Subject: walking sheriff with two pistols, battery toy

Hello,

We supply novelty toys to a department-store chain that reopens our price every January. For next season they want a nostalgic dressed tin toy: a sheriff who walks, worked by a child from a hand box on a lead. We expect 50,000 a year. The figure and box should leave your works at no more than €18, without cells.

One button walks him forward, another walks him backward, and letting go stops him. As he walks his body sways, his mouth chews, and he fires two pistols in turn with a crack for each shot. Each muzzle should lift at least 45 mm. He should cover 2 m a minute on wooden floors and table tops, and stay upright on a 5° slope.

The standing figure must fit a carton space 310 mm high, 130 wide and 180 deep, and weigh no more than 500 g. The hand box takes two ordinary D cells (IEC R20, up to 34.2 mm across and 61.5 long), because every shop stocks them. The toy runs on 3 V and about 1.8 W. Small hands must hold the box, so keep it within 155 by 45 by 55 mm over everything. The lead needs at least 750 mm outside the figure and box.

Children will press both buttons at once, hold his feet, lift his arms and drag him by the lead. None of that may overheat the cells or wreck the works; take 20 N as the pull on the lead. He is for ages six and up, and must pass EN 71-1 and EN 62115.

You are tin-toy makers with a press shop and a sewing room, so please stay within that trade. We know your moulding machines take nothing longer than about 75 mm, and that your electrical work is soldering by hand.

Regards,
Purchasing

The designer's answer:

**What the child asks of it**

The figure comes to about 400 g, or 3.9 N. The cells stay in the hand box, because their 190 g would add nearly half to that. Four cases set the sizes: walking both ways, a boot held while the motor pulls, an arm lifted by hand, and a tug on the lead.

**1. One motor for every movement**

Separate motors for legs and arms would need more switching and would lose the timing between shot, crack and sway. The €18 aim also speaks for one size 130 motor. It turns a crankshaft for legs and sway, and a camshaft for arms, mouth and sound. Both shafts turn at the same speed, and every cam works in either direction.

**2. Boots that roll and grip**

Lifting a foot needs the weight over the other boot, whose inner edge is about 11 mm off centre. The sway moves the upper body only about 4 mm, so the boots stay down and roll. One-way rollers would be simplest, but they forbid walking backward.

- Each boot stands on two 10 mm rubber rollers, which hold its sole 0.8 mm off the floor.
- Two cranks of 3.5 mm throw stand opposite each other and rock the legs through slotted bars. The crank is 25 mm above the hip, so a leg swings asin(3.5/25) = 8° each way.
- In the lower half of its stroke the bar's toe presses a spring leaf on the front roller. That boot grips while the other rolls, whichever way the motor turns.
- A second bar, parallel to the leg, keeps the boot level.

One turn covers 4 × 63 × 3.5/25 = 35 mm. At 72 rpm that is 2.5 m a minute without slip.

**3. Ninety to one, in spur gears**

The motor gives about 0.7 mN·m at 6,500 rpm. Stages of 8:36, 8:36 and 9:40 make 90:1, which leaves 0.7 × 90 × 0.6 = 38 mN·m at the crank. A single worm stage at about 30% efficiency would leave 19. My estimates of the need at the crank are:

- Walking, with drag of a fifth of the weight: 0.8 N × 63/25 × 3.5 mm = 7 mN·m.
- One arm: about 14 mN·m at the shoulder, times a cam ratio of up to 0.54, is 8 mN·m.
- Sway, mouth and reed: about 5 mN·m.

That makes 20, more than the worm would leave.

The wheels are stamped from 0.8 mm steel, since 50,000 a year pays for the dies. The pinions are hobbed brass. At stall the crank sees about 150 mN·m, or 15 N on a tooth of the last wheel. That is 15/(0.8 × 0.5 × 0.3) = 125 MPa, which mild steel bears, as DC01 sheet yields at 140 or more. Two 1 mm plates, 25 mm apart, hold the motor between them; eight flanged brass bushes carry the shafts.

**4. A trunk that rocks on the gear frame**

The trunk hangs on one stud in front of the frame and one behind. A flat fork closes round the right crank's disc, which runs 1.1 mm off centre. The trunk is top-heavy and leans through the fork's 0.15 mm of play as well, so it sways (1.1 + 0.15)/16.3 = 4.4° each way. The disc is part of the crank and needs no shaft of its own. The cranks are sintered bronze, whose pores hold oil for bar and fork.

**5. Arms that a child may lift**

A crank and link would lock the arm to the gears. Instead, a cam lifts a lever on each arm and a light spring brings it back, so a hand can raise the pistol freely.

The cams stay in the frame while the shoulders sway. Each is timed to lift as its shoulder dips: the cam alone gives 19°, and with the sway the arm moves 29°. With the muzzle 116 mm from the shoulder, that lifts it more than 50 mm.

Cams and arm levers are sintered steel, because their profiles would cost much cutting. The arm is 3 mm steel wire. An elliptical cam moves the mouth twice a turn. A two-lobed wheel flicks a spring-steel reed against a tin drum, one lobe for each pistol.

**6. Tin where it shows, vinyl for the face**

The trunk, boots, hat and box are drawn from 0.35 mm steel, which keeps the mass down. The head is about 80 mm high, too long for the moulding machines, and a drawn face would lose nose and ears. It is rotation-cast PVC with a 2 mm wall, soft enough to snap over a 0.8 mm bead on the collar. The small pistol halves, buttons, lens eyes and lip are moulded polystyrene. Clothes are die-cut and sewn aside, then pulled on; they hide tabs and clips.

**7. A hand box round two D cells**

Side by side, the cells alone measure 68 by 62 mm, and neither side fits within the 45 or 55 allowed. End to end they give a box 134 mm long. That is also beyond the moulding machines, so it is two drawn halves with a hinge wire and a spring catch.

Tapping between the cells would reverse the motor with a simpler switch, but at 1.5 V he would walk about 1.25 m a minute. Two bronze changeover blades give the full 3 V each way:

- At rest both lie on the minus bridge, which brakes the motor.
- A button takes one blade down to the plus rail.
- With both pressed, the motor has plus on both sides and stops; the cells aren't shorted.

A resettable fuse holds 0.7 A and trips at 1.45 A, above the 1.8/3 = 0.6 A of running. Nylon plates and heat-staked pegs keep the live strips off the tin.

**8. A lead that survives the sway**

The twin lead enters at the nape, runs down inside the back and loops over the rear sway stud. There it passes from trunk to frame on the sway axis, so the motor's tags see little movement. A cable tie behind each outer hole takes the pull.

**Made in the shop**

- Plates, bars, wheels and brackets: stamped, with flat blanks and simple folds.
- Tin shells: drawn and trimmed; the hat's brim is hemmed and the box's rims are rolled. Bent tabs join the trunk's halves and hold the switch housing on the box.
- Studs, pins and rivets: cold-headed; clip grooves turned afterwards.
- Shafts: headed, then ground where bushes and hubs sit.
- Hubs and bushes: turned brass.
- Bought: motor, capacitor, fuse, clips, set screws, common rivets, spindles, lead, grommet and ties.

**Put together, and opened again**

1. Rivet reed and drum to the front cross plate. Press the two inner pinions, mouth cam and click wheel on their shafts.
2. Build up from the right gear plate. Press the cam wheel on in mesh, with both shafts held by their flats, which times arms to sway. Close the left plate.
3. Fit the outer wheel, the motor's pinion, arm cams, cranks and fork, then the finished legs with their clips.
4. Tie the lead to the rear stud. Fit the back shell, the yoke with its arms, and the front shell.
5. Pull on trousers and shirt; add sleeves, pistols, hands and neckerchief; snap on the head, then fit lip and hat.
6. Rivet the switch and end plates into the upper box half, close the housing, and hinge the box.

The cells change by lifting the catch. The works are reached only by undressing the figure and opening tabs, so the motor isn't a service part.

**Against the brief**

- Carton space: met; 274 high, about 123 wide at full sway, and about 161 deep with a pistol level.
- Figure under 500 g: estimated at 400 g; to be weighed.
- Hand box: met; about 137 by 40 by 50 mm over rims, catch and buttons.
- Two D cells, 3 V: met; the box is 34.7 mm clear across for cells of 34.2, and two of 61.5 leave 4.8 mm for the spring.
- 1.8 W: to be tested.
- Lead: met; about 850 mm outside.
- Muzzle lift: met; more than 50 mm.
- Sway and chewing: met; the trunk leans 4.4° each way, and the mouth shuts twice a turn.
- Shots in turn, each with a crack: met by the cam timing; loudness to be tested.
- 2 m a minute: 2.5 without slip; roller grip to be tested.
- 5° slope: to be tested. Backward is the weak side, at an estimated 7°.
- Forward, back and stop on release: met by the two changeover blades.
- Both buttons pressed: met; no short circuit.
- Feet held: missed. With one boot held, 150/3.5 = 43 N acts 28.5 mm above the hip and stresses the bar's slot to about 165 MPa, near the yield of soft sheet. Weak cells may stall the motor at about 1.4 A, just under the fuse's trip, and it would go on heating under the clothes. Before release the gears need a slipping clutch ahead of the pinion that drives both shafts, so that arms and sway stay in time; it also spares the bar but adds to the price. Measured at the crank, it must slip above the 20 mN·m of need and below 95, where weak cells stall the motor (150 × 1.4/2.2, as fresh cells stall it at 2.2 A). The clutch sits ahead of the last 9:40 stage, which passes on about 84%, so its own limits are 20 × 9/40/0.84 = 5.4 and 95 × 9/40/0.84 = 25 mN·m. Its friction faces, its spring, the room for them and the motor's heat while it slips, or stalls on still weaker cells, have still to be worked out, and its slip tried when new and when worn.
- Arms lifted: met within the cam's stroke, where the lever only leaves its cam. How much further a hand can lift the arm, and what a harder lift does at the end, isn't shown and has to be worked out. A side pull of about 5 N on the muzzle bends the wire (235 × 2.65/116); it can be bent back. That stays open: the wire must be made thicker or harder, unless the buyer, who has still to be asked, allows a plain wire arm that bends.
- 20 N on the lead: to be tested. The nape tie is 4.6 mm across, plus its lock, behind a 4 mm hole in soft vinyl. The box's tie bears on a soft grommet. Both need a wider washer, and whether the 0.8 mm bead keeps the head on under that pull has to be worked out.
- EN 71-1 and EN 62115: missed at the corners of the box, at its catch and at the hands; the rest is to be tested. A bare edge of 0.35 mm tin could cut a finger, so the brim is folded under into a 2 mm hem and the box's rims are rolled on all four sides, which takes further press tools. The rolls end at the corners and leave about 12 mm of cut edge at each, which could still cut a finger when the box is open. Before release the rolls must be carried round them. On the hinge side two rolls would strike each other as the lid opens, so the form of those corners has still to be worked out. Opposite each hinge knuckle the other half's rim is notched, not rolled: 88 mm of cut edge on the lower half and 31 on the upper lie about 0.5 mm from the knuckles, and whether a finger reaches them is to be tested. The tin hands have cut edges too, which stand up to about 4 mm behind the pistol's grip, where a child takes hold to lift an arm. Before release they must be cut back until they lie on the grip. The catch's lip is a bare edge of 0.25 mm spring steel just where the thumb lifts it, and must be curled over. The model still lacks the clutch, the washers, the safe corners, the safe lip and the safe hands.
- Moulded pieces within 75 mm: met; the longest is a pistol half, 71 mm.
- Within the tin-toy trade: not wholly. The cast vinyl head and the sintered cranks, cams, click wheel and arm levers are neither press nor sewing work; who makes them must be settled before release.
- €18: not costed. One motor, stamped gears and pieces shared between left and right serve it; the sewing, the clutch and the tools for hem and rims work against it.

design.py (build123d, millimetres) builds the pieces and their assembly, and ends with product, the parts list, where each made piece names the folder of its shop programs. Its other words: bodies: what moves as one, the first standing still; joins: how the copies of a body hold; joints: a tree, each at 0 in the pose drawn; after: joints that move first; holds_by: the pair that keeps a setting, or hand, or load; stops: copies that meet at the end of a range; loops: pins that close a linkage; couples: gears, screws, belts and cables; followers: pushed along until they touch; plucks: bent aside at the tip; rolls: how it runs on the floor; springs: their two ends; cables: drawn only; order: each copy with the way it comes from, and how far; show: about six seconds of the product at work; comes_out: pulls right out; slack: loose by nature, but captive; along: threaded on before the wire is fixed; beside: lies by the product; pushed: stays until it is moved on; slings: cloth or cord fast to two bodies; bends: pressed aside as the other moves; yearly: how many are made in a year; spec: the ratings, loads, sizes and flows of such a product; drives: what moves each axis. Part 1 of 4:

FILE: design.py
"""Two-gun walking sheriff: a dressed tin toy on a lead, worked from a hand box.

x is the figure's left, -y its front. Head, arms and clothes ride on a trunk that rocks on the gear frame.
One motor turns a crankshaft (legs, roller brakes, sway) and a camshaft (arms, mouth, clicks), either way.
"""

import functools
import math
from bisect import bisect

from build123d import *


TIN = 0.35  # all drawn shells
CLOTH, PAPER = 1.0, 0.3
HEM_W, STITCH = 4.5, (0.7, 0.3)  # a cuff is stitched so far from its edge; the width and depth of that line
MID_Y = 1  # the trunk's middle plane; hips, crankshaft and shoulders lie in it

# Head. Rows: z, half width, front, back, fullness of the face (2 is an ellipse)
HEAD_WALL, EAR_Y = 2, -1
SKULL = [(161.5, 21, -30, 19, 1.65), (163, 21.5, -34, 19.3, 1.7), (167, 22.2, -36, 19.5, 1.85), (174, 24, -36, 20.5, 2.15), (182, 28, -35.3, 23, 2.4),
         (190, 30, -34.5, 27, 2.6), (198, 29.5, -33.5, 30.5, 2.7), (206, 29.2, -33.5, 32, 2.75), (215, 29, -33.5, 32.5, 2.75), (224, 28, -31.5, 31, 2.6),
         (232, 25.5, -27.5, 28, 2.35), (238, 19.5, -21.5, 22.5, 2.15), (242, 8, -9.5, 9.5, 2)]
# Cheeks, bridge of the nose, eye hollows, brow ridges and chin, each on both sides: x, z, half width, half height, rise
FEATURES = [(20, 189, 7.5, 7.5, 4.6), (0, 203, 4, 8, 1.2), (12.5, 204.5, 8, 6.5, -0.8), (13, 215, 10, 4, 0.7), (0, 165, 8, 3.5, 0.5)]
NOSE_AT, NOSE_SIZE = (0, -33, 194.5), (7, 11.5, 6)
EAR_AT, EAR_SIZE = (28.5, EAR_Y, 203), (7, 5.5, 11.5)
EAR_HOLLOW_AT, EAR_HOLLOW = (32, EAR_Y - 5.6, 203), (2.2, 2.2, 6.5)
BROW, BROW_R = [(6, -33.4, 213.8), (12.5, -32.3, 216.6), (19.5, -28.9, 214.8)], 1.5
EYE_AT, EYE_SPLAY, EYE_D = (12.8, -30.6, 204.6), 17, 10.5
MOUTH_HALF_W, MOUTH_TOP, MOUTH_BOTTOM, MOUTH_SMILE, MOUTH_CORNER = 14.5, 183, 167, 9.5, 2
LEAD_HOLE_Z, LEAD_HOLE_D, NAPE_TIE_Y = 173, 4, 17.8  # at the nape
LIP_FRAME = Location((0, -26, 174.8), (12, 0, 0))
LIP_R, LIP_DEPTH, LIP_BEAD, LIP_WALL, LIP_STEM, LIP_STEM_W, THROAT_H = 13, 7, 3.4, 1.8, 21.5, 4.4, 7.3

# Plush
HAIR, HAIR_TUFT = 5, 0.45
HAIR_FRAME = Location((0, 0, 218.5), (-10, 0, 0))  # the hairline's plane
HAIR_BEHIND_EAR, NAPE_DROP = 9, 28
# Cushions of plush. Rows: place along the cushion, middle across it, half width, height
PLUSH = 2
MOUSTACHE = [(-18.5, -1.9, 0.9, 0.8), (-17.8, -1.9, 2.3, 2), (-16, -1.8, 3.6, 3.3), (-12, -0.9, 4.9, 4.9), (-6, 0.2, 4.8, 5.8), (0, 0, 4.4, 6),
             (6, 0.2, 4.8, 5.8), (12, -0.9, 4.9, 4.9), (16, -1.8, 3.6, 3.3), (17.8, -1.9, 2.3, 2), (18.5, -1.9, 0.9, 0.8)]
MOUSTACHE_FRAME = Plane((0, -34.6, 184.5), (0, 0, -1), (1, 0, 0)).location
SIDEBURN = [(-19, 0, 1, 0.8), (-18.3, 0, 2.6, 2.1), (-16.5, 0, 4.3, 3.5), (-12, 0, 6.3, 5), (-6, 0, 7.8, 6), (0, 0, 8.2, 6), (3, 0, 8.2, 6), (5, 0, 8.2, 6), (7, 0, 8.2, 6)]
SIDEBURN_AT, SIDEBURN_SPLAY = (27.4, -14.5, -0.1), 15  # about the hairline

# Hat. Rows from the top of the crown out to the brim: half width, half length, z
HAT = [(3, 4, 36), (10, 13, 35.7), (15.5, 19, 34), (19, 22.5, 29), (22.2, 25.4, 19), (24.8, 27.8, 9), (26.3, 29.3, 3.5), (27.7, 30.7, 1), (31, 33.5, 0), (42, 42, 0), (62, 58, 0)]
BRIM_HALF_W, BRIM_HALF_L, BRIM_RISE = 55, 45, 12.5
BRIM_HEM = 2  # the brim's edge is folded flat under it by so much; the two layers are drawn as one
STRAP_HOLE_X, STRAP_HOLE_D = 32, 2
HAT_FRAME = Location((2.6, 0.9, 237.3), (-2, 6, 0))

# Trunk shells
TRUNK_HALF_W, TRUNK_HALF_D, TRUNK_CORNER = 34, 28, 24
TRUNK_BOTTOM, TRUNK_TOP, COLLAR_TOP = 92, 159, 169
SHOULDER_R, COLLAR_R = 15, 2
NECK_BEAD, NECK_BEAD_R, NECK_LEAD_IN, NECK_PLAY = 0.8, (0.4, 1), 12, 0.05  # its height, the radii of its root and crest, the slope above it
SHELL_LAP, SHELL_NEST = 1.5, TIN + 0.05
TAB_W, SLOT_W, SHELL_TAB_Z = 3, 3.3, (108, 132)
SHOULDER_Z, ARM_NOTCH = 147, 5
POCKET_FLOOR, POCKET_W, POCKET_SLOPE = 25.8, 8, 30  # round each sway bearing, so that its clip lies under the trousers

# Clothes. Rows: z, half width, front, back, corner radius
SHIRT = [(98, 35.1, -28.1, 30.1, 25.1), (104, 35.1, -28.1, 30.1, 25.1), (112, 35.2, -29.2, 30.2, 25.2), (130, 35.2, -29, 30.2, 25.2), (144, 35.2, -28.4, 30.2, 25.2), (150, 34.2, -27.5, 29.4, 24.2),
         (155, 31.2, -24.5, 26.4, 21.2), (158.5, 26.6, -19.8, 21.8, 16.6), (160.3, 21.5, -14.5, 16.5, 11.5), (163, 19, -12, 14, 9)]
SHIRT_HEM, SHIRT_NECK, SHIRT_ARMHOLE = 101, 160.5, 35.4
WAISTCOAT = [(78, 40.4, -32.4, 34, 28), (88, 39.6, -31.8, 33.6, 27.6), (100, 38.7, -31.4, 33.4, 27.4), (115, 37, -31, 33, 26.8), (132, 36.6, -30.6, 33, 26.6), (143, 36.6, -29.8, 32.6, 26.6), (150.5, 35.3, -28.3, 32, 25.4),
             (156.7, 31.6, -24, 30.6, 21.8), (161.5, 27.5, -19.5, 28, 19), (166, 24.5, -18, 24.5, 18), (174, 24.5, -18, 22.5, 19)]
WAISTCOAT_SEAM, WAISTCOAT_HEM, WAISTCOAT_COLLAR, WAISTCOAT_SHOULDER = 5, 87, 170, 159
WAISTCOAT_GAP, WAISTCOAT_ARMHOLE, WAISTCOAT_LEAN = 17, 40, 3.7
# Neckerchief, about its leaning axis. Rows: height, then its radius at the front, front corner, side, back corner and back
NECKERCHIEF_FRAME = Location((0, MID_Y, 167), (27, 0, 0))
NECKERCHIEF = [(-7, 40, 39.5, 35, 29, 27), (-4, 38.3, 37, 32, 28, 27), (0, 36, 33.5, 29, 27, 28), (4, 34, 30, 27.3, 28, 30), (8, 32.5, 28, 27, 29.5, 32.5), (13, 33, 28, 28.5, 32, 36)]
NECKERCHIEF_HEM, NECKERCHIEF_TOP = -4.5, (9.5, 4)
KERCHIEF_POINT_W, KERCHIEF_POINT_L = 18, 24  # the neckerchief's point, which hangs behind the left shoulder
KERCHIEF_POINT_FRAME = Pos(0, MID_Y, 175) * Rot(0, 0, 155) * Location((0, -25.9, 0), (68, 0, 0))
# Trouser leg. Rows: z, inside, outside, front, back, outer and inner corner radius
TROUSER = [(16, 10, 43, -16, 22.5, 14, 13), (25, 10.5, 42.5, -15.5, 22.3, 14, 13), (33, 11.5, 41, -11, 17.8, 11, 11), (36, 11.3, 41, -11.1, 17.4, 11, 11), (43, 10, 40.8, -16.5, 18.1, 14, 14), (53, 6, 40, -18, 22, 16, 16), (60, 2, 39.3, -20.5, 24.5, 18, 17),
           (65, -5, 38.7, -25, 27, 21, 16), (71, -12, 38, -28.5, 29.5, 24, 13), (82, -14, 36.8, -29.5, 31, 25.4, 12), (92, -14, 35.1, -28.4, 30.4, 25.2, 12), (108, -14, 35.1, -28.4, 30.4, 25.1, 12)]
TROUSER_HEM, TROUSER_WAIST = 23, 100.8
# Folds: place, direction round the limb, slant, half width, spread in degrees, rise
TROUSER_FOLDS = {1: [(27, -80, 3, 2.4, 70, 1.3), (42, -120, -7, 3, 60, 2), (52, -70, 10, 3, 50, -1.8), (62, -110, -8, 3, 40, 1.6), (77, -60, 22, 3.5, 30, -1.3), (51, 70, 4, 3, 60, 2), (60, 110, -8, 3, 55, -1.6)],
                 -1: [(27, -100, -3, 2.4, 70, 1.5), (42, -70, 7, 3, 60, 2), (51, -115, -9, 3, 55, 1.8), (58, -70, 7, 3, 45, -1.7), (78, -65, -20, 3.5, 30, -1.3), (51, 100, -4, 3, 60, 2), (60, 70, 8, 3, 55, -1.6)]}
# Sleeve, in the plane of the arm. Rows: forward of the shoulder, bottom, top, depth outward, depth inward
SLEEVE = [(-12, 139, 151, 2, 2), (-10.5, 132, 156.5, 4.6, 4), (-6, 125, 160.5, 7, 4.6), (0, 120, 161, 8.2, 4.4), (7, 116.5, 157.5, 8.8, 3.8), (14, 115, 149, 8.8, 3.6),
          (21, 114.5, 142, 8.4, 3.8), (28, 114.5, 138.5, 8, 4.2), (38, 114.5, 137, 7.8, 4.8)]
SLEEVE_X, SLEEVE_SPLAY, CUFF, SLEEVE_ARMHOLE = 44.5, 19, 34, 5.8
SLEEVE_FOLDS = [(10, 0, -9, 2.6, 55, -1.3), (18, -20, -7, 2.6, 60, 1.0), (-1, -25, 6, 2.6, 40, 0.8)]
BELT_Z, BELT_W = 98, 11
BELT_HALF_W, BELT_HALF_D, BELT_CORNER = TRUNK_HALF_W + 1.6, TRUNK_HALF_D + 1.9, TRUNK_CORNER + 1
BUCKLE_W, BUCKLE_H, BUCKLE_BAR, BUCKLE_T, BUCKLE_X = 15, 17, 2, 0.8, -2
KEEPER_X, KEEPER_W = 8.5, 4
BADGE_R, BADGE_CORE, BADGE_T = 9, 5.2, 1
BADGE_FRAME = Plane((23.3, -26.2, 142.5), (0.87, 0.5, 0), (0.5, -0.87, 0.06)).location
# Holster. Rows: below its mouth, half width, depth
HOLSTER = [(-3, 11.5, 11), (20, 9, 9.3), (45, 5, 6.5)]
HOLSTER_L, HOLSTER_HANGER, HOLSTER_MOUTH, HOLSTER_LEAN, HOLSTER_WELT = 41, 17, (38.4, MID_Y, 84), 5.5, 2

# Boot, toe toward -y. Rows: y, half width, height above the sole, fullness
BOOT = [(-46.5, 3.5, 5, 2.4), (-45, 8, 11, 2.4), (-41, 12.6, 16.4, 2.5), (-34.5, 15.2, 19.2, 2.5), (-28, 15.2, 18.8, 2.5), (-20, 13.6, 16.2, 2.7), (-12, 12.4, 16.2, 3.2),
        (-4, 12.4, 17.4, 3.8), (4, 12.4, 17.6, 4), (10, 10.8, 17.4, 3.8), (13.3, 7, 15.5, 3.2), (14.5, 3, 10, 2.6)]
BOOT_AT, TOE_OUT = (25.4, MID_Y + 4), 12
BOOT_OPENING = (-10.5, 10.4, 14)  # front, back, height of its sides
SOLE_Z, WELT, SOLE_BEND = 0.8, 1.45, 0.25

# Pistol and hand: x toward the muzzle, which is at 0; y up from the bore
MUZZLE, AIM, TOE_IN = (27, -108, 107.5), -20, 3
PISTOL_WALL, PISTOL_HALF = 1.4, 2.6
PISTOL_FRAME = [(-27, 5.5), (-46, 6), (-48.5, 8.4), (-52, 7.4), (-50.5, 3.5), (-53.5, -3.6), (-71, -3.6), (-71, -10.5), (-59.5, -21.5), (-52, -21.5), (-47.5, -14), (-44.5, -16.5), (-39.5, -15), (-38, -11), (-31, -11.8), (-27, -9)]
BARREL_L, BARREL_R, MUZZLE_R, BORE_R = 28, 3.4, 2.9, 1.6
EJECTOR_Y, EJECTOR_R, EJECTOR_END = -4.4, 2, -7
CHAMBER_X, CHAMBER_Y, CHAMBER_R, FLUTE_R = (-45, -32), -2.4, 6.2, 2
PISTOL_PEGS, PEG_D = [(-29.6, -7.5), (-48.4, 4.4), (-63, -12.5)], 1.6
HAND = [(-73, 0), (-73, -6), (-75, -11), (-66, -18), (-60, -22), (-50.5, -22), (-44, -15), (-54, -6), (-54, 0)]
HAND_TOP, HAND_TAB_X, HAND_FOLD, HAND_GRIP = -2, -55.5, 1.2, PISTOL_HALF + 0.02
FINGER_AT, FINGER_STEP, FINGER_WAY, FINGER_L, FINGER_W, FINGER_H = (-51.2, -12), (-3, -1.85), -42, 8.5, 1.3, 0.6
WRIST_Y, WRIST_X, HOOK_X, HOOK_Y = -7, -78, -55.5, -18  # the arm rod's line through the grip
ARM_D, ARM_BEND, ELBOW = 3, 4.5, (41.5, -4.5, 129.5)

# Gears: module 0.5, 8:36, 8:36 and 9:40 make 90:1
MODULE, SHIFT, BACKLASH, CENTRE_EASE = 0.5, 0.3, 0.06, 0.1
FAST_PINION, FAST_WHEEL, SLOW_PINION, SLOW_WHEEL = 8, 36, 9, 40
FAST_CENTRES = MODULE * (FAST_PINION + FAST_WHEEL) / 2 + CENTRE_EASE
SLOW_CENTRES = MODULE * (SLOW_PINION + SLOW_WHEEL) / 2 + CENTRE_EASE
TO_ARBOR_2, TO_CAMSHAFT, TO_ARBOR_1, TO_MOTOR = 98, 124, 25, 70  # degrees from +y toward +z, each from the shaft before, but arbor 1 from arbor 2
WHEEL_T, PINION_L, SLOW_PINION_L, STAKE = 0.8, 5, 3.5, 0.4
ARBOR_D, SHAFT_D, SHAFT_FLAT, RUN = 2, 3, 0.4, 0.1
PRESS, GRIND_STOCK, SLIP = 0.02, 0.1, 0.06  # over their size: journals as ground, journals as headed, and keyed bores that slip on
ARBOR_BODY_D, ARBOR_END, COLLAR_D = 3, 14, 4.6
MOUTH_SEAT_D, CLICK_SEAT_D, KNURL = 3.5, 3.2, 0.01
SMALL_HUB, LARGE_HUB = (5, 0.9, 3.2), (7, 1.5, 5)  # flange, its length, seat
END_PLAY, SHAFT_HEAD = 0.2, (3.9, 0.4)
BUSH_WALL, BUSH_FLANGE, BUSH_PROUD, BUSH_PRESS, BUSH_PLAY = 0.75, 0.5, 0.1, 0.05, 0.15  # pressing closes the bore by 0.04

# Gear frame
FRAME_HALF, PLATE_T = 12.5, 1  # the motor's can lies between the plates
PLATE = [(-4, 80.5), (13.5, 80.5), (17.5, 90), (17.5, 118), (22, 131), (22, 146), (19, 149.5), (12.5, 149.5), (4.5, 141), (-9, 137.5), (-13, 134), (-15.5, 112), (-15.5, 90)]
CROSS_Y, CROSS_T, CROSS_Z, CROSS_TAB_Z = 13, 1, (91, 109), (94.5, 104.5)
PILLAR_D, PILLAR_TAIL = 4, 2.5
SWAY_Z, SWAY_STUD_D, SWAY_TAIL_D, SWAY_ECCENTRIC = 96, 4, 2.5, 1.1
FORK_X, FORK_T, FORK_PLAY, FORK_RAIL, FORK_WINDOW_L, FORK_NECK, FORK_TONGUE = -16.3, 1, 0.15, 3.2, 16, 10, 6
MOTOR_D, MOTOR_FLATS, MOTOR_NOSE_D, MOTOR_TAIL_D = 20.1, 15.1, 6.15, 10  # size 130

# Legs
HIP_Z, ANKLE_Z, LEG_X = 85, 22, 26
CRANK_Z, THROW, CRANK_D, CRANK_T, CRANK_PIN, CRANK_SOCKET = 110, 3.5, 11, 4.5, 2.7, 3
PARALLEL, BAR_T, BAR_W, LEVER_T = 8, 1, 7, 1.2
BAR_X, TOE_Z = 18.5, 8.9  # at mid stroke the toe has just brought the leaf down on the roller
LEG_HALF_W, LEG_T, LEG_FRONT, LEG_BACK = 6.1, 0.5, -11, 15.5
BRACKET_HALF_W, BRACKET_T, BRACKET_NOSE = 5.45, 0.5, -32.25
ROLLER_D, ROLLER_W, ROLLER_Y = 10, 10, (-24, 8)
ROLLER_GRIP = 0.3  # the rubber's bore is so much under its spindle, which nothing else holds
LEAF_T, LEAF_W, LEAF_Z, LEAF_RIVET_Z = 0.25, 6, 10.45, 5.6
CLIP, ANKLE_CLIP, ROD_END = (2.3, 0.65, 6, 0.6), (1.5, 0.45, 4, 0.4), 1  # DIN 6799: groove, its width, outside, thickness

# Arms, mouth and sounder
YOKE_Z, YOKE_T, EAR_X, EAR_R = 151.7, 0.8, (18.6, 28), 3.5
YOKE_TONGUE_X, SPRING_TAB, SPRING_TAB_W, LEAD_NOTCH = 7, (22.5, 18.5, 144.5), 4.4, (6, 5)
CAM_BASE, CAM_NOSE, CAM_REACH, CAM_X = 3.5, 3, 5.8, (16.7, 24.7)
ARM_LEVER_L, ARM_LEVER_HUB, ARM_BLADE_T, ARM_FINGER_T, SPRING_EYE = 23.5, 3.6, 3.6, 2, (4, -5)
ARM_END_X, ARM_SPIGOT_D = 17.2, 2.1
SET_SCREW, SET_SCREW_X, SET_SCREW_BOSS = (3, 4), 24.3, (2.8, 2.5)  # ISO 4026; the boss's radius, and how far below the rod it is centred
MOUTH_X, MOUTH_PIVOT, MOUTH_CAM, MOUTH_CAM_W = 1.7, (4, 180), (6.5, 3.5), 8
SUPPORT_T, SUPPORT_RIVETS = 0.5, [(-3.9, 1), (-3.9, 7.5)]
SPRING_D, SPRING_WIRE, SPRING_L = 3, 0.3, 11.2
CLICK_X, CLICK_T, CLICK_R, CLICKS = -5, 3, 6.5, 2
REED_T, REED_KNEE, REED_LAP, REED_RIVET_Z, REED_RIVET_PITCH = 0.15, 120.5, 0.55, 105, 4.5
DRUM_D, DRUM_DEPTH, DRUM_AT = 18, 7, (-3.5, 107.5)  # its floor leaves 12 of the reed free
RIVET_HOLE = 2.1

# Hand box: x along it toward the lead, the hinge on -y
BOX_FRAME = Location((92, 20, 0), (0, 0, 137))
BOX_L, BOX_W, BOX_H, BOX_CORNER, BOX_EDGE = 134, 36, 37, 5.5, 4
SEAM_Z = BOX_H / 2
CURL_R, CURL_TURN, HINGE_WIRE, HINGE_HALF_L, KNUCKLE_GAP, KNUCKLE_NOTCH = 0.65, 295, 1.2, 59, 0.2, 1.3
TOP_KNUCKLES, BOTTOM_KNUCKLES = [(-49.8, -6.2), (6.2, 49.8)], [(-HINGE_HALF_L, -50), (-6, 6), (50, HINGE_HALF_L)]
BEAD, END_BEAD = (-HINGE_HALF_L, HINGE_HALF_L), (-12, 12)  # the rolled rims of the catch's side and of both ends
CATCH_W, CATCH_T, CATCH_Z, CATCH_HOLE = 10, 0.25, (8, 29.5), 3.6
CATCH_BULGE, CATCH_BULGE_H = 1.8, (5, 9.8)  # over the beads: how far it stands out, and its height at crest and foot
STUD_Z, STUD_D, STUD_H = 26, 3, 0.9
HOUSING_X, HOUSING_L, HOUSING_W, HOUSING_H, HOUSING_CORNER, HOUSING_EDGE, HOUSING_TABS = 25, 62, 22, 9, 3, 1.5, (-20, 20)
BUTTON_X, BUTTON_SIZE, BUTTON_PROUD, BUTTON_TRAVEL, BUTTON_PLAY, BUTTON_LEG_Y, BUTTON_FLANGE = (4, 17), (7, 6), 4, 1.6, 0.5, 8.5, 1
CELL_D, CELL_L, CELL_CAP_R, CELL_Z = 34.2, 61.5, 4.5, 17.8  # IEC R20 (D), largest size
BASE_T, BOARD_T, SHORT_GRIP = 2.6, 2.9, 1.6  # switch base and end plates
END_RIVET_Y, END_RIVET_Z, CONTACT_T = 9.8, 23.5, 0.3
PEG, PEG_HEAD = 2, (3.4, 0.6)  # nylon pegs, heat-staked over the live strips
PLUS_PEGS, MINUS_PEGS = [(-2.6, 27.5), (2.6, 27.5)], [(-2.6, 29.5), (2.6, 29.5)]  # above the reach of the smallest cell's cap
PLUS_CONTACT = [(3.5, 34), (3.5, 29.4), (5.2, 29.4), (5.2, 13)]  # half of it; the fuse lies beside its neck
PLUS_DIMPLE, SPRING_SEAT, TONGUE_RELIEF = (2, 0.5), 1.5, 0.4
CELL_SPRING_D, CELL_SPRING_WIRE, CELL_SPRING_FREE = 10, 0.7, 11  # 6 N on the longest cells, 2 N on the shortest (59.5)
BLADE_T, BLADE_W, BLADE_Y, BLADE_RIVETS, BLADE_TAIL = 0.4, 4, 5, (21.5, 26), 5.5  # rivets from the button
CONTACT_GAP, BLADE_PRELOAD, PIP_PLAY = 0.8, 0.35, 0.3  # a blade stands so far off the rail, held down so much by the bridge, and so far under its pip
RAIL_T, RAIL_DIMPLE, RAIL_PEG, RAIL_TAG = 0.3, 0.5, (-4.9, 4.6), (-8.5, 4.6)
BRIDGE_T, BRIDGE_DIMPLE, BRIDGE_W, BRIDGE_TAG, BRIDGE_BOSS_D, POINT_D = 0.4, 0.5, 4.8, (0, 5), 4.4, 1.6
BASE_RIVETS, WIRE_HOLES, WIRE_HOLE_D = [(28, 0.5), (46, -5)], [(-3, 0), (10.5, 7.6)], 3
GROMMET_HOLE, GROMMET_Z = 4.6, 41.5


# Cords. The lead runs from the nape to a coil of four turns, and on to the box
LEAD_D, WIRE_D, STRAP_D, TIE_D = 1.4, 0.8, 1.2, 1.6
LEAD_LOOP_Y, LEAD_LOOP_R = 20.3, 4.5  # inside, it loops over the rear sway stud, so that it passes from frame to trunk on the sway axis
LEAD_TO_MOTOR = [(-1, 16, 108), (-4, 17.5, 114.5), (-9, 21, 120), (-13.5, 23, 124), (-16, 22.5, 129), (-16, 20.5, 134)]
LEAD_TO_NAPE = [(0, 25.5, 110), (0, 26.8, 126), (0, 26.5, 143), (0, 22.8, YOKE_Z), (-1.5, 16.5, 155.8), (-4, 9.8, 158), (-4.5, 8.5, 163), (-4, 8.5, 169), (-1.8, 10.5, 172.5), (0, 14, LEAD_HOLE_Z)]
LEAD_TO_COIL = [(0, 18, LEAD_HOLE_Z), (0, 23, LEAD_HOLE_Z), (0, 31, LEAD_HOLE_Z), (2, 46, 182), (7, 62, 185), (16, 76, 175)]
LEAD_TO_BOX = [(45, 93, 103), (35, 90, 87), (27, 81, 74), (25, 73, 61), (34, 70, 53)]
COIL_FRAME = Plane((38, 90, 124), (0.93, 0.3, 0.2), (0.3, -0.93, 0))
COIL_HALF_W, COIL_TURNS = 16.5, [(37, 36), (36, 32), (27, 30), (33, 25)]  # reach up, reach down
STRAP = [(35.3, -4, 226), (35, -13, 208), (31.5, -19, 192), (24.6, -20.5, 176), (20.5, -21, 164), (14, -23.5, 160.6)]

# ---------------------------------------------------------------- modelling aids

def polar(r, degrees):
    return Vector(r * math.cos(math.radians(degrees)), r * math.sin(math.radians(degrees)))


def between(rows, at):
    """The row at a place between the given ones, on curves that never overshoot them."""
    keys = [row[0] for row in rows]
    k = min(max(bisect(keys, at) - 1, 0), len(rows) - 2)
    step = keys[k + 1] - keys[k]
    t = (at - keys[k]) / step

    def slope(j, column):
        rates = [(rows[i + 1][column] - rows[i][column]) / (keys[i + 1] - keys[i]) for i in (max(j - 1, 0), min(j, len(rows) - 2))]
        return 2 * rates[0] * rates[1] / sum(rates) if rates[0] * rates[1] > 0 else 0

    return [(1 + 2 * t) * (1 - t) ** 2 * rows[k][c] + t * (1 - t) ** 2 * step * slope(k, c) + t * t * (3 - 2 * t) * rows[k + 1][c] + t * t * (t - 1) * step * slope(k + 1, c)
            for c in range(len(rows[0]))]


def evenly(rows, count):
    """So many rows, at even steps along the surface."""
    run = [0]
    for a, b in zip(rows, rows[1:]):
        run.append(run[-1] + math.hypot(b[0] - a[0], max(abs(v - u) for u, v in zip(a[1:4], b[1:4]))))
    table = [(s, *row) for s, row in zip(run, rows)]
    return [between(table, run[-1] * k / (count - 1))[1:] for k in range(count)]


def round_about(count):
    return [47 + 360 * k / count for k in range(count)]


def oval(half_w, half_d, degrees, fullness=2):
    way = polar(1, degrees)
    unit = way / (abs(way.X) ** fullness + abs(way.Y) ** fullness) ** (1 / fullness)
    return Vector(half_w * unit.X, half_d * unit.Y)


def girth(x0, x1, y0, y1, corner, inner_corner, degrees):
    """A point on a rounded rectangle, seen from its middle."""
    way, near, far = polar(1, degrees), 0, 80
    half_w, half_d = (x1 - x0) / 2, (y1 - y0) / 2
    r = min(corner if way.X > 0 else inner_corner, half_w * 1.2, half_d)
    for _ in range(18):
        reach = (near + far) / 2
        outside = math.hypot(max(abs(way.X) * reach - half_w + r, 0), max(abs(way.Y) * reach - half_d + r, 0)) > r
        near, far = (near, reach) if outside else (reach, far)
    return Vector((x0 + x1) / 2, (y0 + y1) / 2) + way * near


def swelling(u, v, half_u, half_v):
    return math.exp(-(u / half_u) ** 2 - (v / half_v) ** 2)


def creased(folds, at, degrees):
    """How far the cloth's folds stand out at one place."""
    turn = lambda way: (degrees - way + 180) % 360 - 180
    return sum(rise * swelling(at - z - slant * turn(way) / 60, turn(way), width, spread) for z, way, slant, width, spread, rise in folds)


def inset(rings, wall, ends=(-0.5, 0.5)):
    """The rings moved inward by a wall. They run anticlockwise and rise along z; the first and last stay flat and move along z by ends."""
    moved = []
    for k, ring in enumerate(rings):
        below, above = rings[max(k - 1, 0)], rings[min(k + 1, len(rings) - 1)]
        normals = [(ring[(i + 1) % len(ring)] - ring[i - 1]).cross(above[i] - below[i]).normalized() for i in range(len(ring))]
        if k in (0, len(rings) - 1):
            moved.append([p - Vector(n.X, n.Y) * wall + Vector(0, 0, ends[k > 0]) for p, n in zip(ring, normals)])
        else:
            moved.append([p - n * wall for p, n in zip(ring, normals)])
    return moved


def lofted(rings, frame=Location()):
    """A smooth solid through rings of points, in the coordinates of frame."""
    plane = Plane(frame)
    return Solid.make_loft([Wire([Edge.make_spline([plane.to_local_coords(p) for p in ring], periodic=True, parameters=list(range(len(ring) + 1)))]) for ring in rings])


def block(x, y, z):
    """The box between two values on each axis."""
    return Solid.make_box(*(abs(b - a) for a, b in (x, y, z)), Plane((min(x), min(y), min(z))))


def ellipsoid(at, size):
    stretch = Matrix([[size[k] * (k == j) for j in range(3)] + [place] for k, place in enumerate(at)])
    return Solid.make_sphere(1).rotate(Axis.X, 90).rotate(Axis.Y, 40).transform_geometry(stretch)


def rod(start, end, d):
    way = Vector(end) - Vector(start)
    return Solid.make_cylinder(d / 2, way.length, Plane(start, z_dir=way))


def rounded_outline(points, radius):
    with BuildSketch() as sketch:
        with BuildLine():
            FilletPolyline(*points, radius=radius, close=True)
        make_face()
    face = sketch.face()
    return face if face.normal_at().Z > 0 else -face


def pear(base, nose, reach):
    """Two circles, the smaller one toward +y, and the tangents between them."""
    lean = math.degrees(math.asin((base - nose) / reach))
    flank = [polar(base, lean), Vector(0, reach) + polar(nose, lean)]
    with BuildSketch() as sketch:
        Circle(base)
        with Locations((0, reach)):
            Circle(nose)
        Polygon(*flank, *(Vector(-p.X, p.Y) for p in flank[::-1]), align=None)
    return sketch.face()


def bent_section(points, thickness, radius):
    """The section of a bent strip whose middle line runs through the points; radius is the inner one."""
    with BuildSketch() as sketch:
        sides = []
        for side in (1, -1):
            ways = [(Vector(b) - Vector(a)).normalized() for a, b in zip(points, points[1:])]
            pairs = list(zip([ways[0], *ways], [*ways, ways[-1]]))
            corners = [Vector(p) + Vector(-(a + b).Y, (a + b).X) / (1 + a.dot(b)) * side * thickness / 2 for p, (a, b) in zip(points, pairs)]
            edges, last = [], corners[0]
            for corner, (a, b) in list(zip(corners, pairs))[1:-1]:
                r = radius if a.cross(b).Z * side > 0 else radius + thickness
                setback = r * math.tan(math.radians(a.get_angle(b) / 2))
                edges += [Edge.make_line(last, corner - a * setback), Edge.make_tangent_arc(corner - a * setback, a, corner + b * setback)]
                last = corner + b * setback
            sides.append((edges + [Edge.make_line(last, corners[-1])], corners))
        (left, a), (right, b) = sides
        face = Face(Wire([*left, Edge.make_line(a[-1], b[-1]), *right, Edge.make_line(b[0], a[0])]))
        add(face if face.normal_at().Z > 0 else -face)
    return sketch.face()


def prism(face, plane, start, end):
    """A sketch laid on a plane and extruded between two distances from it."""
    return Solid.extrude(plane.offset(start) * face, plane.z_dir * (end - start))


def stitch_line(rings, z):
    """What a line of stitches at that height draws in, as a solid to take away."""
    width, depth = STITCH
    return block(ALL, ALL, (z - width / 2, z + width / 2)) - lofted(inset(rings, depth))


def cloth_panel(outer, pad, trim):
    """Cloth stretched over a pad and trimmed."""
    with BuildPart() as panel:
        add(outer & trim)
        add(pad, mode=Mode.SUBTRACT)
    return panel.part


ALL = (-300, 300)
SIDE, FRONT = Plane.YZ, Plane.XZ  # sketches in (y, z), extruded along x; and in (x, z), extruded along -y


def bores(points, d, plane, start=-60, end=60):
    """Holes square to a plane, through the given points of it."""
    return [rod(plane.from_local_coords((*p, start)), plane.from_local_coords((*p, end)), d) for p in points]


def turned(points):
    """A round body about z from its half section (radius, z)."""
    with BuildPart() as body:
        with BuildSketch(Plane.XZ):
            Polygon(*points, align=None)
        revolve(axis=Axis.Z)
    return body.part


def dimple(plane, length, width, height):
    """A pressed rib or pip with walls at 45 degrees, rising from the plane to a flat top of that size."""
    with BuildPart() as form:
        for grow, z in ((2 * height, 0), (0, height)):
            with BuildSketch(plane.offset(z)):
                SlotOverall(length + grow, width + grow) if length > width else Circle((width + grow) / 2)
        loft(ruled=True)
    return form.part


def along_x(x, at=(0, 0), turn=0, way=1):
    """The place of a piece whose z runs along the figure's x (or against it), its own x turned from +y toward +z."""
    u = polar(1, turn)
    return Plane((x, *tuple(at)[:2]), (0, u.X, u.Y), (way, 0, 0)).location


# ---------------------------------------------------------------- head, hair and hat

def skull_rings(rows, count, points, features=()):
    rings = []
    for z, half_w, front, back, fullness in evenly(rows, count):
        ring = []
        for degrees in round_about(points):
            facing = polar(1, degrees).Y
            p = oval(half_w, back - EAR_Y, degrees, 2.15) if facing > 0 else oval(half_w, EAR_Y - front, degrees, fullness)
            rise = sum(r * (swelling(p.X - x, z - at, w, h) + swelling(p.X + x, z - at, w, h)) for x, at, w, h, r in features)
            ring.append(Vector(p.X, EAR_Y + p.Y - rise * min(max(-facing, 0) * 2, 1), z))
        rings.append(ring)
    return rings


def eye_plane(side):
    return Plane((side * EYE_AT[0], *EYE_AT[1:]), polar(1, side * EYE_SPLAY), polar(1, side * EYE_SPLAY - 90))


def mouth_opening():
    corner_z = MOUTH_BOTTOM + MOUTH_SMILE
    with BuildSketch() as smile:
        with BuildLine():
            Polyline((-MOUTH_HALF_W, corner_z), (-MOUTH_HALF_W, MOUTH_TOP), (MOUTH_HALF_W, MOUTH_TOP), (MOUTH_HALF_W, corner_z))
            ThreePointArc((MOUTH_HALF_W, corner_z), (0, MOUTH_BOTTOM), (-MOUTH_HALF_W, corner_z))
        make_face()
        fillet(smile.vertices().group_by(Axis.Y)[-1], MOUTH_CORNER)
    return smile.face()


COLLAR_INSET = SHOULDER_R + COLLAR_R
HEAD_FLOOR = SKULL[0][0]
NECK_Y = MID_Y - SHELL_NEST / 2
NECK_SOCKET = (2 * (TRUNK_HALF_W - COLLAR_INSET + NECK_PLAY), 2 * (TRUNK_HALF_D - COLLAR_INSET + NECK_PLAY) - SHELL_NEST, TRUNK_CORNER - COLLAR_INSET)


@functools.cache
def head_outside():
    with BuildPart() as head:
        add(lofted(skull_rings(SKULL, 34, 60, FEATURES)))
        add(ellipsoid(NOSE_AT, NOSE_SIZE))
        for side in (1, -1):
            add(ellipsoid((side * EAR_AT[0], *EAR_AT[1:]), EAR_SIZE))
            add(ellipsoid((side * EAR_HOLLOW_AT[0], *EAR_HOLLOW_AT[1:]), EAR_HOLLOW), mode=Mode.SUBTRACT)
            arch = Edge.make_three_point_arc(*(Vector(side * x, y, z) for x, y, z in BROW))
            sizes = [(0, 0.5), (0.08, 0.9), (0.3, 1), (0.6, 0.95), (0.9, 0.75), (1, 0.4)]
            add(Solid.make_loft([Wire.make_circle(BROW_R * f, Plane(arch @ t, (arch % t).cross(Vector(0, 0, -side)), arch % t)) for t, f in sizes]))
            add(Solid.make_cone(EYE_D / 2 + 0.3, EYE_D / 2 + 2.1, 4, eye_plane(side)), mode=Mode.SUBTRACT)
    return head.part


def make_head():
    """A seamless skin of soft vinyl; mouth, neck socket and the lead's hole are cut afterwards. Its floor snaps under the collar's bead."""
    thinner = lambda size, by=HEAD_WALL: tuple(s - by for s in size)
    with BuildPart() as room:
        add(lofted(inset(skull_rings(SKULL, 26, 48, FEATURES), HEAD_WALL, (HEAD_WALL - 0.5, -HEAD_WALL))) & block(ALL, ALL, (HEAD_FLOOR + HEAD_WALL, 300)))
        add(Solid.make_loft([Wire([Edge.make_ellipse(NOSE_SIZE[0] - less, NOSE_SIZE[2] - less, Plane(Vector(NOSE_AT) - Vector(0, ahead, 0), (1, 0, 0), (0, -1, 0)))])
                             for ahead, less in ((-3, -0.4), (-0.6, 1.3), (1.6, 2.1), (4.5, 2.6), (7.2, 3.7), (9.3, 5.2))], ruled=True))
        for side in (1, -1):
            add(ellipsoid((side * EAR_AT[0], *EAR_AT[1:]), thinner(EAR_SIZE)))
            add(ellipsoid((side * (EAR_AT[0] - 2.5), *EAR_AT[1:]), (3.4, EAR_SIZE[1] - 0.3, EAR_SIZE[2] + 0.3)))
            add(ellipsoid((side * EAR_HOLLOW_AT[0], *EAR_HOLLOW_AT[1:]), thinner(EAR_HOLLOW, -HEAD_WALL)), mode=Mode.SUBTRACT)
            add(Solid.make_cone(EYE_D / 2 + 1.3, EYE_D / 2 + 4.5, 5, eye_plane(side).offset(-HEAD_WALL)), mode=Mode.SUBTRACT)
    with BuildPart() as head:
        add(head_outside())
        add(room.part, mode=Mode.SUBTRACT)
        add(prism(mouth_opening(), FRONT, 20, 45), mode=Mode.SUBTRACT)
        with BuildSketch(Plane((0, NECK_Y, HEAD_FLOOR - 1))):
            RectangleRounded(*NECK_SOCKET)
        extrude(amount=HEAD_WALL + 2, mode=Mode.SUBTRACT)
        add(rod((0, 12, LEAD_HOLE_Z), (0, 30, LEAD_HOLE_Z), LEAD_HOLE_D), mode=Mode.SUBTRACT)
    return head.part


def make_eye():
    """A lens with a raised iris; its ribbed print is left off."""
    with BuildPart() as eye:
        with BuildSketch(Plane.XZ):
            with BuildLine():
                Polyline((0, 2.3), (0, 0), (EYE_D / 2, 0), (EYE_D / 2 - 0.05, 1.1), (3.2, 1.4))
                TangentArc((0, 2.3), (3.2, 1.4), tangent=(1, 0))
            make_face()
        revolve(axis=Axis.Z)
    return eye.part


def make_lip():
    """The lower lip, tongue and throat: a scoop in the mouth, with a forked stem that is glued on the mouth lever."""
    r, fork_x, slot = LIP_R, MOUTH_X + LEVER_T / 2, LEVER_T + 0.1
    with BuildPart() as lip:
        with BuildSketch(Plane.XZ):
            with BuildLine():
                TangentArc((0, -LIP_DEPTH), (r - 1.2, -2.2), tangent=(1, 0))
                Line((r - 1.2, -2.2), (r, 0))
                RadiusArc((r, 0), (r - LIP_BEAD, 0), -LIP_BEAD / 2 - 0.05)
                Line((r - LIP_BEAD, 0), (r - LIP_BEAD - 1, -2.2))
                TangentArc((0, LIP_WALL - LIP_DEPTH), (r - LIP_BEAD - 1, -2.2), tangent=(1, 0))
                Line((0, LIP_WALL - LIP_DEPTH), (0, -LIP_DEPTH))
            make_face()
        revolve(axis=Axis.Z)
        throat = rounded_outline([(r - 1.5, -1.8), (r - 2, THROAT_H), (2 - r, THROAT_H), (1.5 - r, -1.8), (-6, 1.4 - LIP_DEPTH), (6, 1.4 - LIP_DEPTH)], 2)
        add(prism(throat, FRONT, -2, 2) & prism(rounded_outline([(-0.8, -8), (3, -8), (3, 9), (-0.2, 9)], 0.1), SIDE, -r, r))
        with BuildSketch(Plane.YZ):
            Polygon((1.2, -LIP_DEPTH - 1), (20, -LIP_DEPTH - 1), (20, 10), (1.2, 10), (1.5, 0), align=None)
        extrude(amount=r + 1, both=True, mode=Mode.SUBTRACT)
        add(block((fork_x - LIP_STEM_W / 2, fork_x + LIP_STEM_W / 2), (0.5, LIP_STEM), (1.2 - LIP_DEPTH, 3.4 - LIP_DEPTH)))
        add(block((fork_x - slot / 2, fork_x + slot / 2), (LIP_STEM - 6.5, LIP_STEM), ALL), mode=Mode.SUBTRACT)
    return lip.part


@functools.cache
def hair_bodies():
    """The plush and the pad under it, about the hairline."""
    scalp = inset(skull_rings([row for row in SKULL if row[0] > 170], 24, 52), -0.15, (0, 0.15))
    plush = inset(scalp, -HAIR, (0.5, HAIR))
    for k in range(1, len(scalp) - 5):
        for i, (inner, outer) in enumerate(zip(scalp[k], plush[k])):
            tuft = (outer - inner).normalized() * HAIR_TUFT * (math.sin(1.9 * i + 2.1 * k * k) + 0.4)
            scalp[k][i], plush[k][i] = inner + tuft, outer + tuft
    return lofted(plush, HAIR_FRAME), lofted(scalp, HAIR_FRAME)


def make_hair_top():
    return cloth_panel(*hair_bodies(), block(ALL, ALL, (0, 60)))


def make_hair_back():
    return cloth_panel(*hair_bodies(), block(ALL, (HAIR_BEHIND_EAR, 60), (-NAPE_DROP, -0.1)))


def cushion_bodies(rows):
    """A cushion of plush along z with its crest toward -y, and its pad."""
    def rings(rows):
        return [[Vector(-middle, 0, z) + oval(half_w, height, degrees) for degrees in round_about(16)] for z, middle, half_w, height in evenly(rows, 19)]

    ends = [between(rows, z) for z in (rows[0][0] + PLUSH + 0.2, rows[-1][0] - PLUSH - 0.2)]
    less = lambda row, by: (*row[:2], row[2] - by, row[3] - by)
    return lofted(rings(rows)), lofted(rings([less(ends[0], PLUSH + 0.35), *(less(row, PLUSH + 0.05) for row in rows[3:-3]), less(ends[1], PLUSH + 0.35)]))


def make_moustache():
    return cloth_panel(*cushion_bodies(MOUSTACHE), block(ALL, (-20, 0), ALL))


def make_sideburn():
    return cloth_panel(*cushion_bodies(SIDEBURN), block(ALL, (-20, 0), (-30, 0)))


def sideburn_frame(side):
    x, y, z = SIDEBURN_AT
    return HAIR_FRAME * Location((side * x, y, z), (0, 0, side * (90 - SIDEBURN_SPLAY)))


@functools.cache
def hat_form(wall):
    """The hat's upper face, or its under face, as a solid that runs on past the brim."""
    rings = []
    for half_w, half_l, z in evenly(HAT, 36)[::-1]:
        flat = [oval(half_w, half_l, degrees, 2.15) for degrees in round_about(32)]
        rings.append([Vector(p.X, p.Y, z + BRIM_RISE * (max(abs(p.X) - 20, 0) / (BRIM_HALF_W - 20)) ** 2 * min(max(half_w - 24, 0) / 6, 1)) for p in flat])
    skirt = [[Vector(p.X * f, p.Y * f, p.Z * (1 - t) - 10 * t) for p in rings[0]] for f, t in ((1.14, 1), (1.115, 0.6), (1.08, 0.25), (1.04, 0.04))]
    return lofted(inset(skirt + rings, wall, (-0.5, -wall)) if wall else skirt + rings)


def hat_skin(wall, rim):
    """The upper or under face as a solid, which drops straight down so far inside the brim's edge."""
    return hat_form(wall) & prism(Face(Wire([Edge.make_ellipse(BRIM_HALF_W - rim, BRIM_HALF_L - rim)])), Plane.XY, -9, 45)


def make_hat():
    with BuildPart() as hat:
        add(hat_skin(0, 0))
        add(hat_skin(TIN, BRIM_HEM), mode=Mode.SUBTRACT)
        add(hat_form(2 * TIN) - rod((0, 0, -20), (0, 0, 45), 2 * BRIM_HALF_L - 10), mode=Mode.SUBTRACT)
        with Locations((STRAP_HOLE_X, 0, 0), (-STRAP_HOLE_X, 0, 0)):
            Cylinder(STRAP_HOLE_D / 2, 20, mode=Mode.SUBTRACT)
    return hat.part


# ---------------------------------------------------------------- clothes

def garment_rings(rows, count, armhole):
    """Rings round the trunk, puffed out where the arms pass."""
    rings = []
    for z, half_w, front, back, corner in evenly(rows, count):
        ring = [(degrees, girth(-half_w, half_w, front, back, corner, corner, degrees)) for degrees in round_about(48)]
        rings.append([p + polar(armhole * swelling(p.Y - MID_Y, z - SHOULDER_Z, 7, 6), degrees) + Vector(0, 0, z) for degrees, p in ring])
    return rings


def dressed(rings, frame=Location()):
    """The cloth's outside, and the pad that it is stretched over."""
    return lofted(rings, frame), lofted(inset(rings, CLOTH), frame)


@functools.cache
def shirt_bodies():
    return dressed(garment_rings(SHIRT, 24, 2.6))


def make_shirt_front():
    return cloth_panel(*shirt_bodies(), block((-SHIRT_ARMHOLE, SHIRT_ARMHOLE), (-60, MID_Y), (SHIRT_HEM, SHIRT_NECK)))


def make_shirt_back():
    return cloth_panel(*shirt_bodies(), block((-SHIRT_ARMHOLE, SHIRT_ARMHOLE), (MID_Y, 60), (SHIRT_HEM, SHIRT_NECK)))


def waistcoat_frame(side):
    """The fronts hang a little apart at the hem."""
    return Location((0, 0, WAISTCOAT_HEM), (0, -side * WAISTCOAT_LEAN, 0))


@functools.cache
def waistcoat_bodies(side):
    return dressed(garment_rings(WAISTCOAT, 26, 2.6), waistcoat_frame(side))


def waistcoat_front(side):
    return cloth_panel(*waistcoat_bodies(side), block((side * WAISTCOAT_GAP, side * WAISTCOAT_ARMHOLE), (-60, WAISTCOAT_SEAM), (-2.5, WAISTCOAT_SHOULDER - WAISTCOAT_HEM)))


def make_waistcoat_left():
    return waistcoat_front(1)


def make_waistcoat_right():
    return waistcoat_front(-1)


def make_waistcoat_back():
    return cloth_panel(*waistcoat_bodies(0), block(ALL, (WAISTCOAT_SEAM, 60), (0, WAISTCOAT_COLLAR - WAISTCOAT_HEM)))


def neckerchief_rings():
    rings = []
    for height, *radii in evenly(NECKERCHIEF, 20):
        table = list(zip(range(-45, 226, 45), [radii[1], *radii, radii[-2]]))
        ring = []
        for degrees in round_about(40):
            way = polar(1, degrees)
            gathers = 0.5 * math.sin(1.25 * height + 2.5 * way.Y + way.X)
            ring.append(way * (between(table, math.degrees(math.acos(-way.Y)))[1] + gathers) + Vector(0, 0, height))
        rings.append(ring)
    return rings


@functools.cache
def neckerchief_bodies():
    return dressed(neckerchief_rings())


def make_neckerchief_front():
    return cloth_panel(*neckerchief_bodies(), block(ALL, (-60, 0), (NECKERCHIEF_HEM, NECKERCHIEF_TOP[0])))


def make_neckerchief_back():
    return cloth_panel(*neckerchief_bodies(), block(ALL, (0, 60), (NECKERCHIEF_HEM, NECKERCHIEF_TOP[1])))


def make_neckerchief_point():
    with BuildPart() as point:
        extrude(rounded_outline([(KERCHIEF_POINT_W / 2, 0), (-KERCHIEF_POINT_W / 2, 0), (0, -KERCHIEF_POINT_L)], 0.8), CLOTH)
    return point.part


@functools.cache
def trouser_rings(side):
    rings = []
    for z, *section in evenly(TROUSER, 40):
        ring = [girth(*section, degrees) + polar(creased(TROUSER_FOLDS[side], z, degrees), degrees) for degrees in round_about(36)]
        rings.append([Vector(side * p.X, p.Y, z) for p in ring][::side])
    return rings


@functools.cache
def trouser_bodies(side):
    return dressed(trouser_rings(side))


def trouser_panel(side, way):
    with BuildPart() as panel:
        add(cloth_panel(*trouser_bodies(side), block((0, side * 60), (MID_Y, way * 60), (TROUSER_HEM, TROUSER_WAIST))))
        add(stitch_line(trouser_rings(side), TROUSER_HEM + HEM_W), mode=Mode.SUBTRACT)
    return panel.part


def make_trouser_left_front():
    return trouser_panel(1, -1)


def make_trouser_left_back():
    return trouser_panel(1, 1)


def make_trouser_right_front():
    return trouser_panel(-1, -1)


def make_trouser_right_back():
    return trouser_panel(-1, 1)


def sleeve_frame(side):
    """z forward along the forearm, y up, x to the figure's left."""
    return Plane((side * SLEEVE_X, MID_Y, 0), polar(1, -side * SLEEVE_SPLAY), polar(1, -90 - side * SLEEVE_SPLAY)).location


@functools.cache
def sleeve_rings(side):
    rings = []
    for forward, bottom, top, outward, inward in evenly(SLEEVE, 24):
        ring = []
        for degrees in round_about(32):
            facing = polar(1, degrees).X
            p = oval(outward if facing > 0 else inward, (top - bottom) / 2, degrees, 2.5) + Vector(0, (top + bottom) / 2)
            shoulder = 5 * swelling(forward - 1.5, p.Y - SHOULDER_Z, 6.5, 6.5) * min(facing, 0)
            ring.append(Vector(side * (p.X + shoulder + creased(SLEEVE_FOLDS, forward, degrees) * max(facing, 0)), p.Y, forward))
        rings.append(ring[::side])
    return rings


@functools.cache
def sleeve_bodies(side):
    return lofted(sleeve_rings(side)), lofted(inset(sleeve_rings(side), CLOTH, (CLOTH, 0.5)))


def sleeve_panel(side, depth):
    with BuildPart() as panel:
        add(cloth_panel(*sleeve_bodies(side), block((0, side * depth), ALL, (-30, CUFF))))
        add(stitch_line(sleeve_rings(side), CUFF - HEM_W), mode=Mode.SUBTRACT)
    return panel.part


def make_sleeve_left_outer():
    return sleeve_panel(1, 20)


def make_sleeve_left_inner():
    return sleeve_panel(1, -SLEEVE_ARMHOLE)


def make_sleeve_right_outer():
    return sleeve_panel(-1, 20)


def make_sleeve_right_inner():
    return sleeve_panel(-1, -SLEEVE_ARMHOLE)


def make_belt():
    """Its ends meet under the buckle's bar."""
    w, d, joint = BELT_HALF_W, BELT_HALF_D, BUCKLE_X + (BUCKLE_W - BUCKLE_BAR) / 2
    with BuildPart() as belt:
        add(prism(bent_section([(joint + 0.2, -d), (w, -d), (w, d), (-w, d), (-w, -d), (joint - 0.2, -d)], CLOTH, BELT_CORNER), Plane.XY, -BELT_W / 2, BELT_W / 2))
    return belt.part


def make_keeper():
    with BuildPart() as keeper:
        with BuildSketch():
            RectangleRounded(KEEPER_W, BELT_W + 1.5, 0.6)
        extrude(amount=CLOTH)
    return keeper.part


def make_buckle():
    """A D-shaped frame with its tongue."""
    with BuildPart() as buckle:
        with BuildSketch() as face:
            Rectangle(BUCKLE_W, BUCKLE_H)
            fillet(face.vertices().group_by(Axis.X)[0], 6)
            fillet(face.vertices().group_by(Axis.X)[-1], 2.5)
            offset(amount=-BUCKLE_BAR, mode=Mode.SUBTRACT)
            Rectangle(BUCKLE_W - BUCKLE_BAR, 1.6)
        extrude(amount=BUCKLE_T)
    return buckle.part


def make_badge():
    with BuildPart() as badge:
        extrude(rounded_outline([polar(BADGE_CORE if k % 2 else BADGE_R + 0.6, 90 + 30 * k) for k in range(12)], 0.6), BADGE_T)
    return badge.part


@functools.cache
def holster_bodies():
    return dressed([[oval(depth, half_w, degrees, 2.2) + Vector(0, 0, -below) for degrees in round_about(20)] for below, half_w, depth in evenly(HOLSTER, 5)[::-1]])


def make_holster():
    return cloth_panel(*holster_bodies(), block((0, 30), ALL, (-HOLSTER_L, 0)))


def make_holster_back():
    """It stands out as a welt along the rear seam, and runs on up to the belt as the hanger. The right one is turned over."""
    edge = lambda welt: [(between(HOLSTER, below)[1] + welt, -below) for below in (HOLSTER_L, HOLSTER_L / 2, 0)] + [(5, 2), (4, HOLSTER_HANGER)]
    with BuildPart() as back:
        extrude(rounded_outline(edge(HOLSTER_WELT) + [(-w, z) for w, z in edge(0)[::-1]], 1), CLOTH)
    return back.part

def holster_frame(side):
    x, y, z = HOLSTER_MOUTH
    return Pos(side * x, y, z) * Rot(0, 0, 90 - 90 * side) * Rot(0, -HOLSTER_LEAN, 0)


# ---------------------------------------------------------------- boots

def boot_plan(grow):
    """The outline of the boot's foot, grown outward."""
    side = [(w, y) for y, w, *_ in BOOT[1:-1]]
    line = Edge.make_spline([(0, BOOT[0][0] - 0.4), *side, (0, BOOT[-1][0] + 0.3), *((-w, y) for w, y in side[::-1])], periodic=True)
    points = [line @ (k / 40) + (line % (k / 40)).cross(Vector(0, 0, 1)) * grow for k in range(40)]
    return Face(Wire([Edge.make_spline(points, periodic=True)]))


@functools.cache
def boot_form(wall):
    """The upper and its mirror image under the sole, as one solid."""
    rings = [[oval(half_w, height, degrees, fullness) + Vector(0, 0, -y) for degrees in round_about(28)] for y, half_w, height, fullness in evenly(BOOT, 24)[::-1]]
    return lofted(inset(rings, wall, (wall, -wall)) if wall else rings, Rot(-90, 0, 0))


def make_boot():
    front, back, side = BOOT_OPENING
    with BuildPart() as boot:
        add(boot_form(0) & block(ALL, ALL, (0, 40)))
        add(prism(boot_plan(WELT - TIN - SOLE_BEND), Plane.XY, 0, TIN))
        add(boot_form(TIN), mode=Mode.SUBTRACT)
        add(prism(rounded_outline([(front, side), (back, side), (back, 30), (front, 30)], 1), SIDE, -20, 20), mode=Mode.SUBTRACT)
    return boot.part


def sole_windows():
    """Room for the rollers, whichever way the toe is turned out."""
    windows = []
    for y in ROLLER_Y:
        middle = y + MID_Y - BOOT_AT[1]
        half_w = abs(middle) * math.sin(math.radians(TOE_OUT)) + ROLLER_W / 2 + 1.8
        windows.append([(sx * half_w, middle + sy * 5.2) for sx, sy in ((-1, -1), (1, -1), (1, 1), (-1, 1))])
    return windows


def sole_form(drawn_in, top):
    with BuildPart() as form:
        add(prism(boot_plan(WELT - drawn_in), Plane.XY, drawn_in, top))
        fillet(form.edges().group_by(Axis.Z)[0], SOLE_BEND + TIN - drawn_in)
    return form.part


def make_sole(closed=True):
    """A shallow tray whose rim is closed over the boot's welt."""
    rim, lip = 2 * TIN + 0.05, 1
    with BuildPart() as sole:
        add(sole_form(0, rim + TIN + (0 if closed else lip - TIN)))
        add(sole_form(TIN, rim if closed else 5), mode=Mode.SUBTRACT)
        if closed:
            add(prism(boot_plan(WELT - lip), Plane.XY, rim, 5), mode=Mode.SUBTRACT)
        for window in sole_windows():
            add(prism(rounded_outline(window, 1.5), Plane.XY, -1, 1), mode=Mode.SUBTRACT)
    return sole.part


def boot_frame(side):
    return Location((side * BOOT_AT[0], BOOT_AT[1], SOLE_Z), (0, 0, side * TOE_OUT))


# ---------------------------------------------------------------- pistols, hands and arms

def pistol_frame(side):
    """x toward the muzzle, y up, z across."""
    forward = polar(math.cos(math.radians(AIM)), -90 - side * TOE_IN) + Vector(0, 0, math.sin(math.radians(AIM)))
    return Plane((side * MUZZLE[0], *MUZZLE[1:]), forward, forward.cross(Vector(0, 0, 1))).location


def wire(points, d, radius):
    with BuildPart() as bent:
        with BuildLine() as path:
            FilletPolyline(*points, radius=radius)
        with BuildSketch(Plane(points[0], z_dir=Vector(points[1]) - Vector(points[0]))):
            Circle(d / 2)
        sweep(path=path.line)
    return bent.part


GRIP_LINE = [(WRIST_X, WRIST_Y, 0), (HOOK_X, WRIST_Y, 0), (HOOK_X, HOOK_Y, 0)]


@functools.cache
def pistol_outside():
    (back, front), r = CHAMBER_X, CHAMBER_R
    chamber = Plane((0, CHAMBER_Y, 0), (0, 1, 0), (1, 0, 0))
    with BuildPart() as pistol:
        add(prism(rounded_outline(PISTOL_FRAME, 1), Plane.XY, -PISTOL_HALF, PISTOL_HALF))
        add(Solid.make_cone(BARREL_R, MUZZLE_R, BARREL_L, Plane((-BARREL_L, 0, 0), (0, -1, 0), (1, 0, 0))))
        add(rod((-BARREL_L, EJECTOR_Y, 0), (EJECTOR_END, EJECTOR_Y, 0), 2 * EJECTOR_R))
        add(chamber * turned([(0, back - 3.4), (2.4, back - 3.2), (r - 1.6, back - 2), (r - 0.7, back - 0.6), (r - 1, back - 0.2), (r, back + 0.3), (r, front - 1), (r - 0.8, front - 0.2), (0, front)]))
        for degrees in (60, 120, 240, 300):
            at = polar(r + FLUTE_R - 0.7, degrees)
            flute = turned([(0, back + 2.5), (FLUTE_R, back + 5), (FLUTE_R, front + 0.5), (0, front + 0.5)])
            add(chamber * Pos(at) * Rot(0, 0, degrees) * flute, mode=Mode.SUBTRACT)
    return pistol.part


@functools.cache
def pistol_rooms():
    """The bore, the hollow of the cylinder and the bed of the arm rod."""
    (back, front), r = CHAMBER_X, CHAMBER_R - PISTOL_WALL - 0.5
    hollow = Plane((0, CHAMBER_Y, 0), (0, 1, 0), (1, 0, 0)) * turned([(0, back - 1), (r, back + 0.5), (r, front - 2), (0, front - 1.5)])
    return [rod((2 - BARREL_L, 0, 0), (2, 0, 0), 2 * BORE_R), hollow, wire(GRIP_LINE, ARM_D + 0.04, ARM_BEND)]


def pistol_half(side):
    with BuildPart() as half:
        add(pistol_outside() & block(ALL, ALL, (0, side * 20)))
        add(pistol_rooms(), mode=Mode.SUBTRACT)
        if side > 0:
            add(bores(PISTOL_PEGS, PEG_D - 0.1, Plane.XY, -1.2, 0))
        else:
            add(bores(PISTOL_PEGS, PEG_D, Plane.XY, -1.5, 0), mode=Mode.SUBTRACT)
    return half.part


def make_pistol_right_half():
    return pistol_half(1)


def make_pistol_left_half():
    return pistol_half(-1)


def finger_planes():
    return [Plane((*tuple(Vector(FINGER_AT) + Vector(FINGER_STEP) * k)[:2], side * HAND_GRIP), polar(1, FINGER_WAY), (0, 0, side)) for side in (1, -1) for k in range(4)]
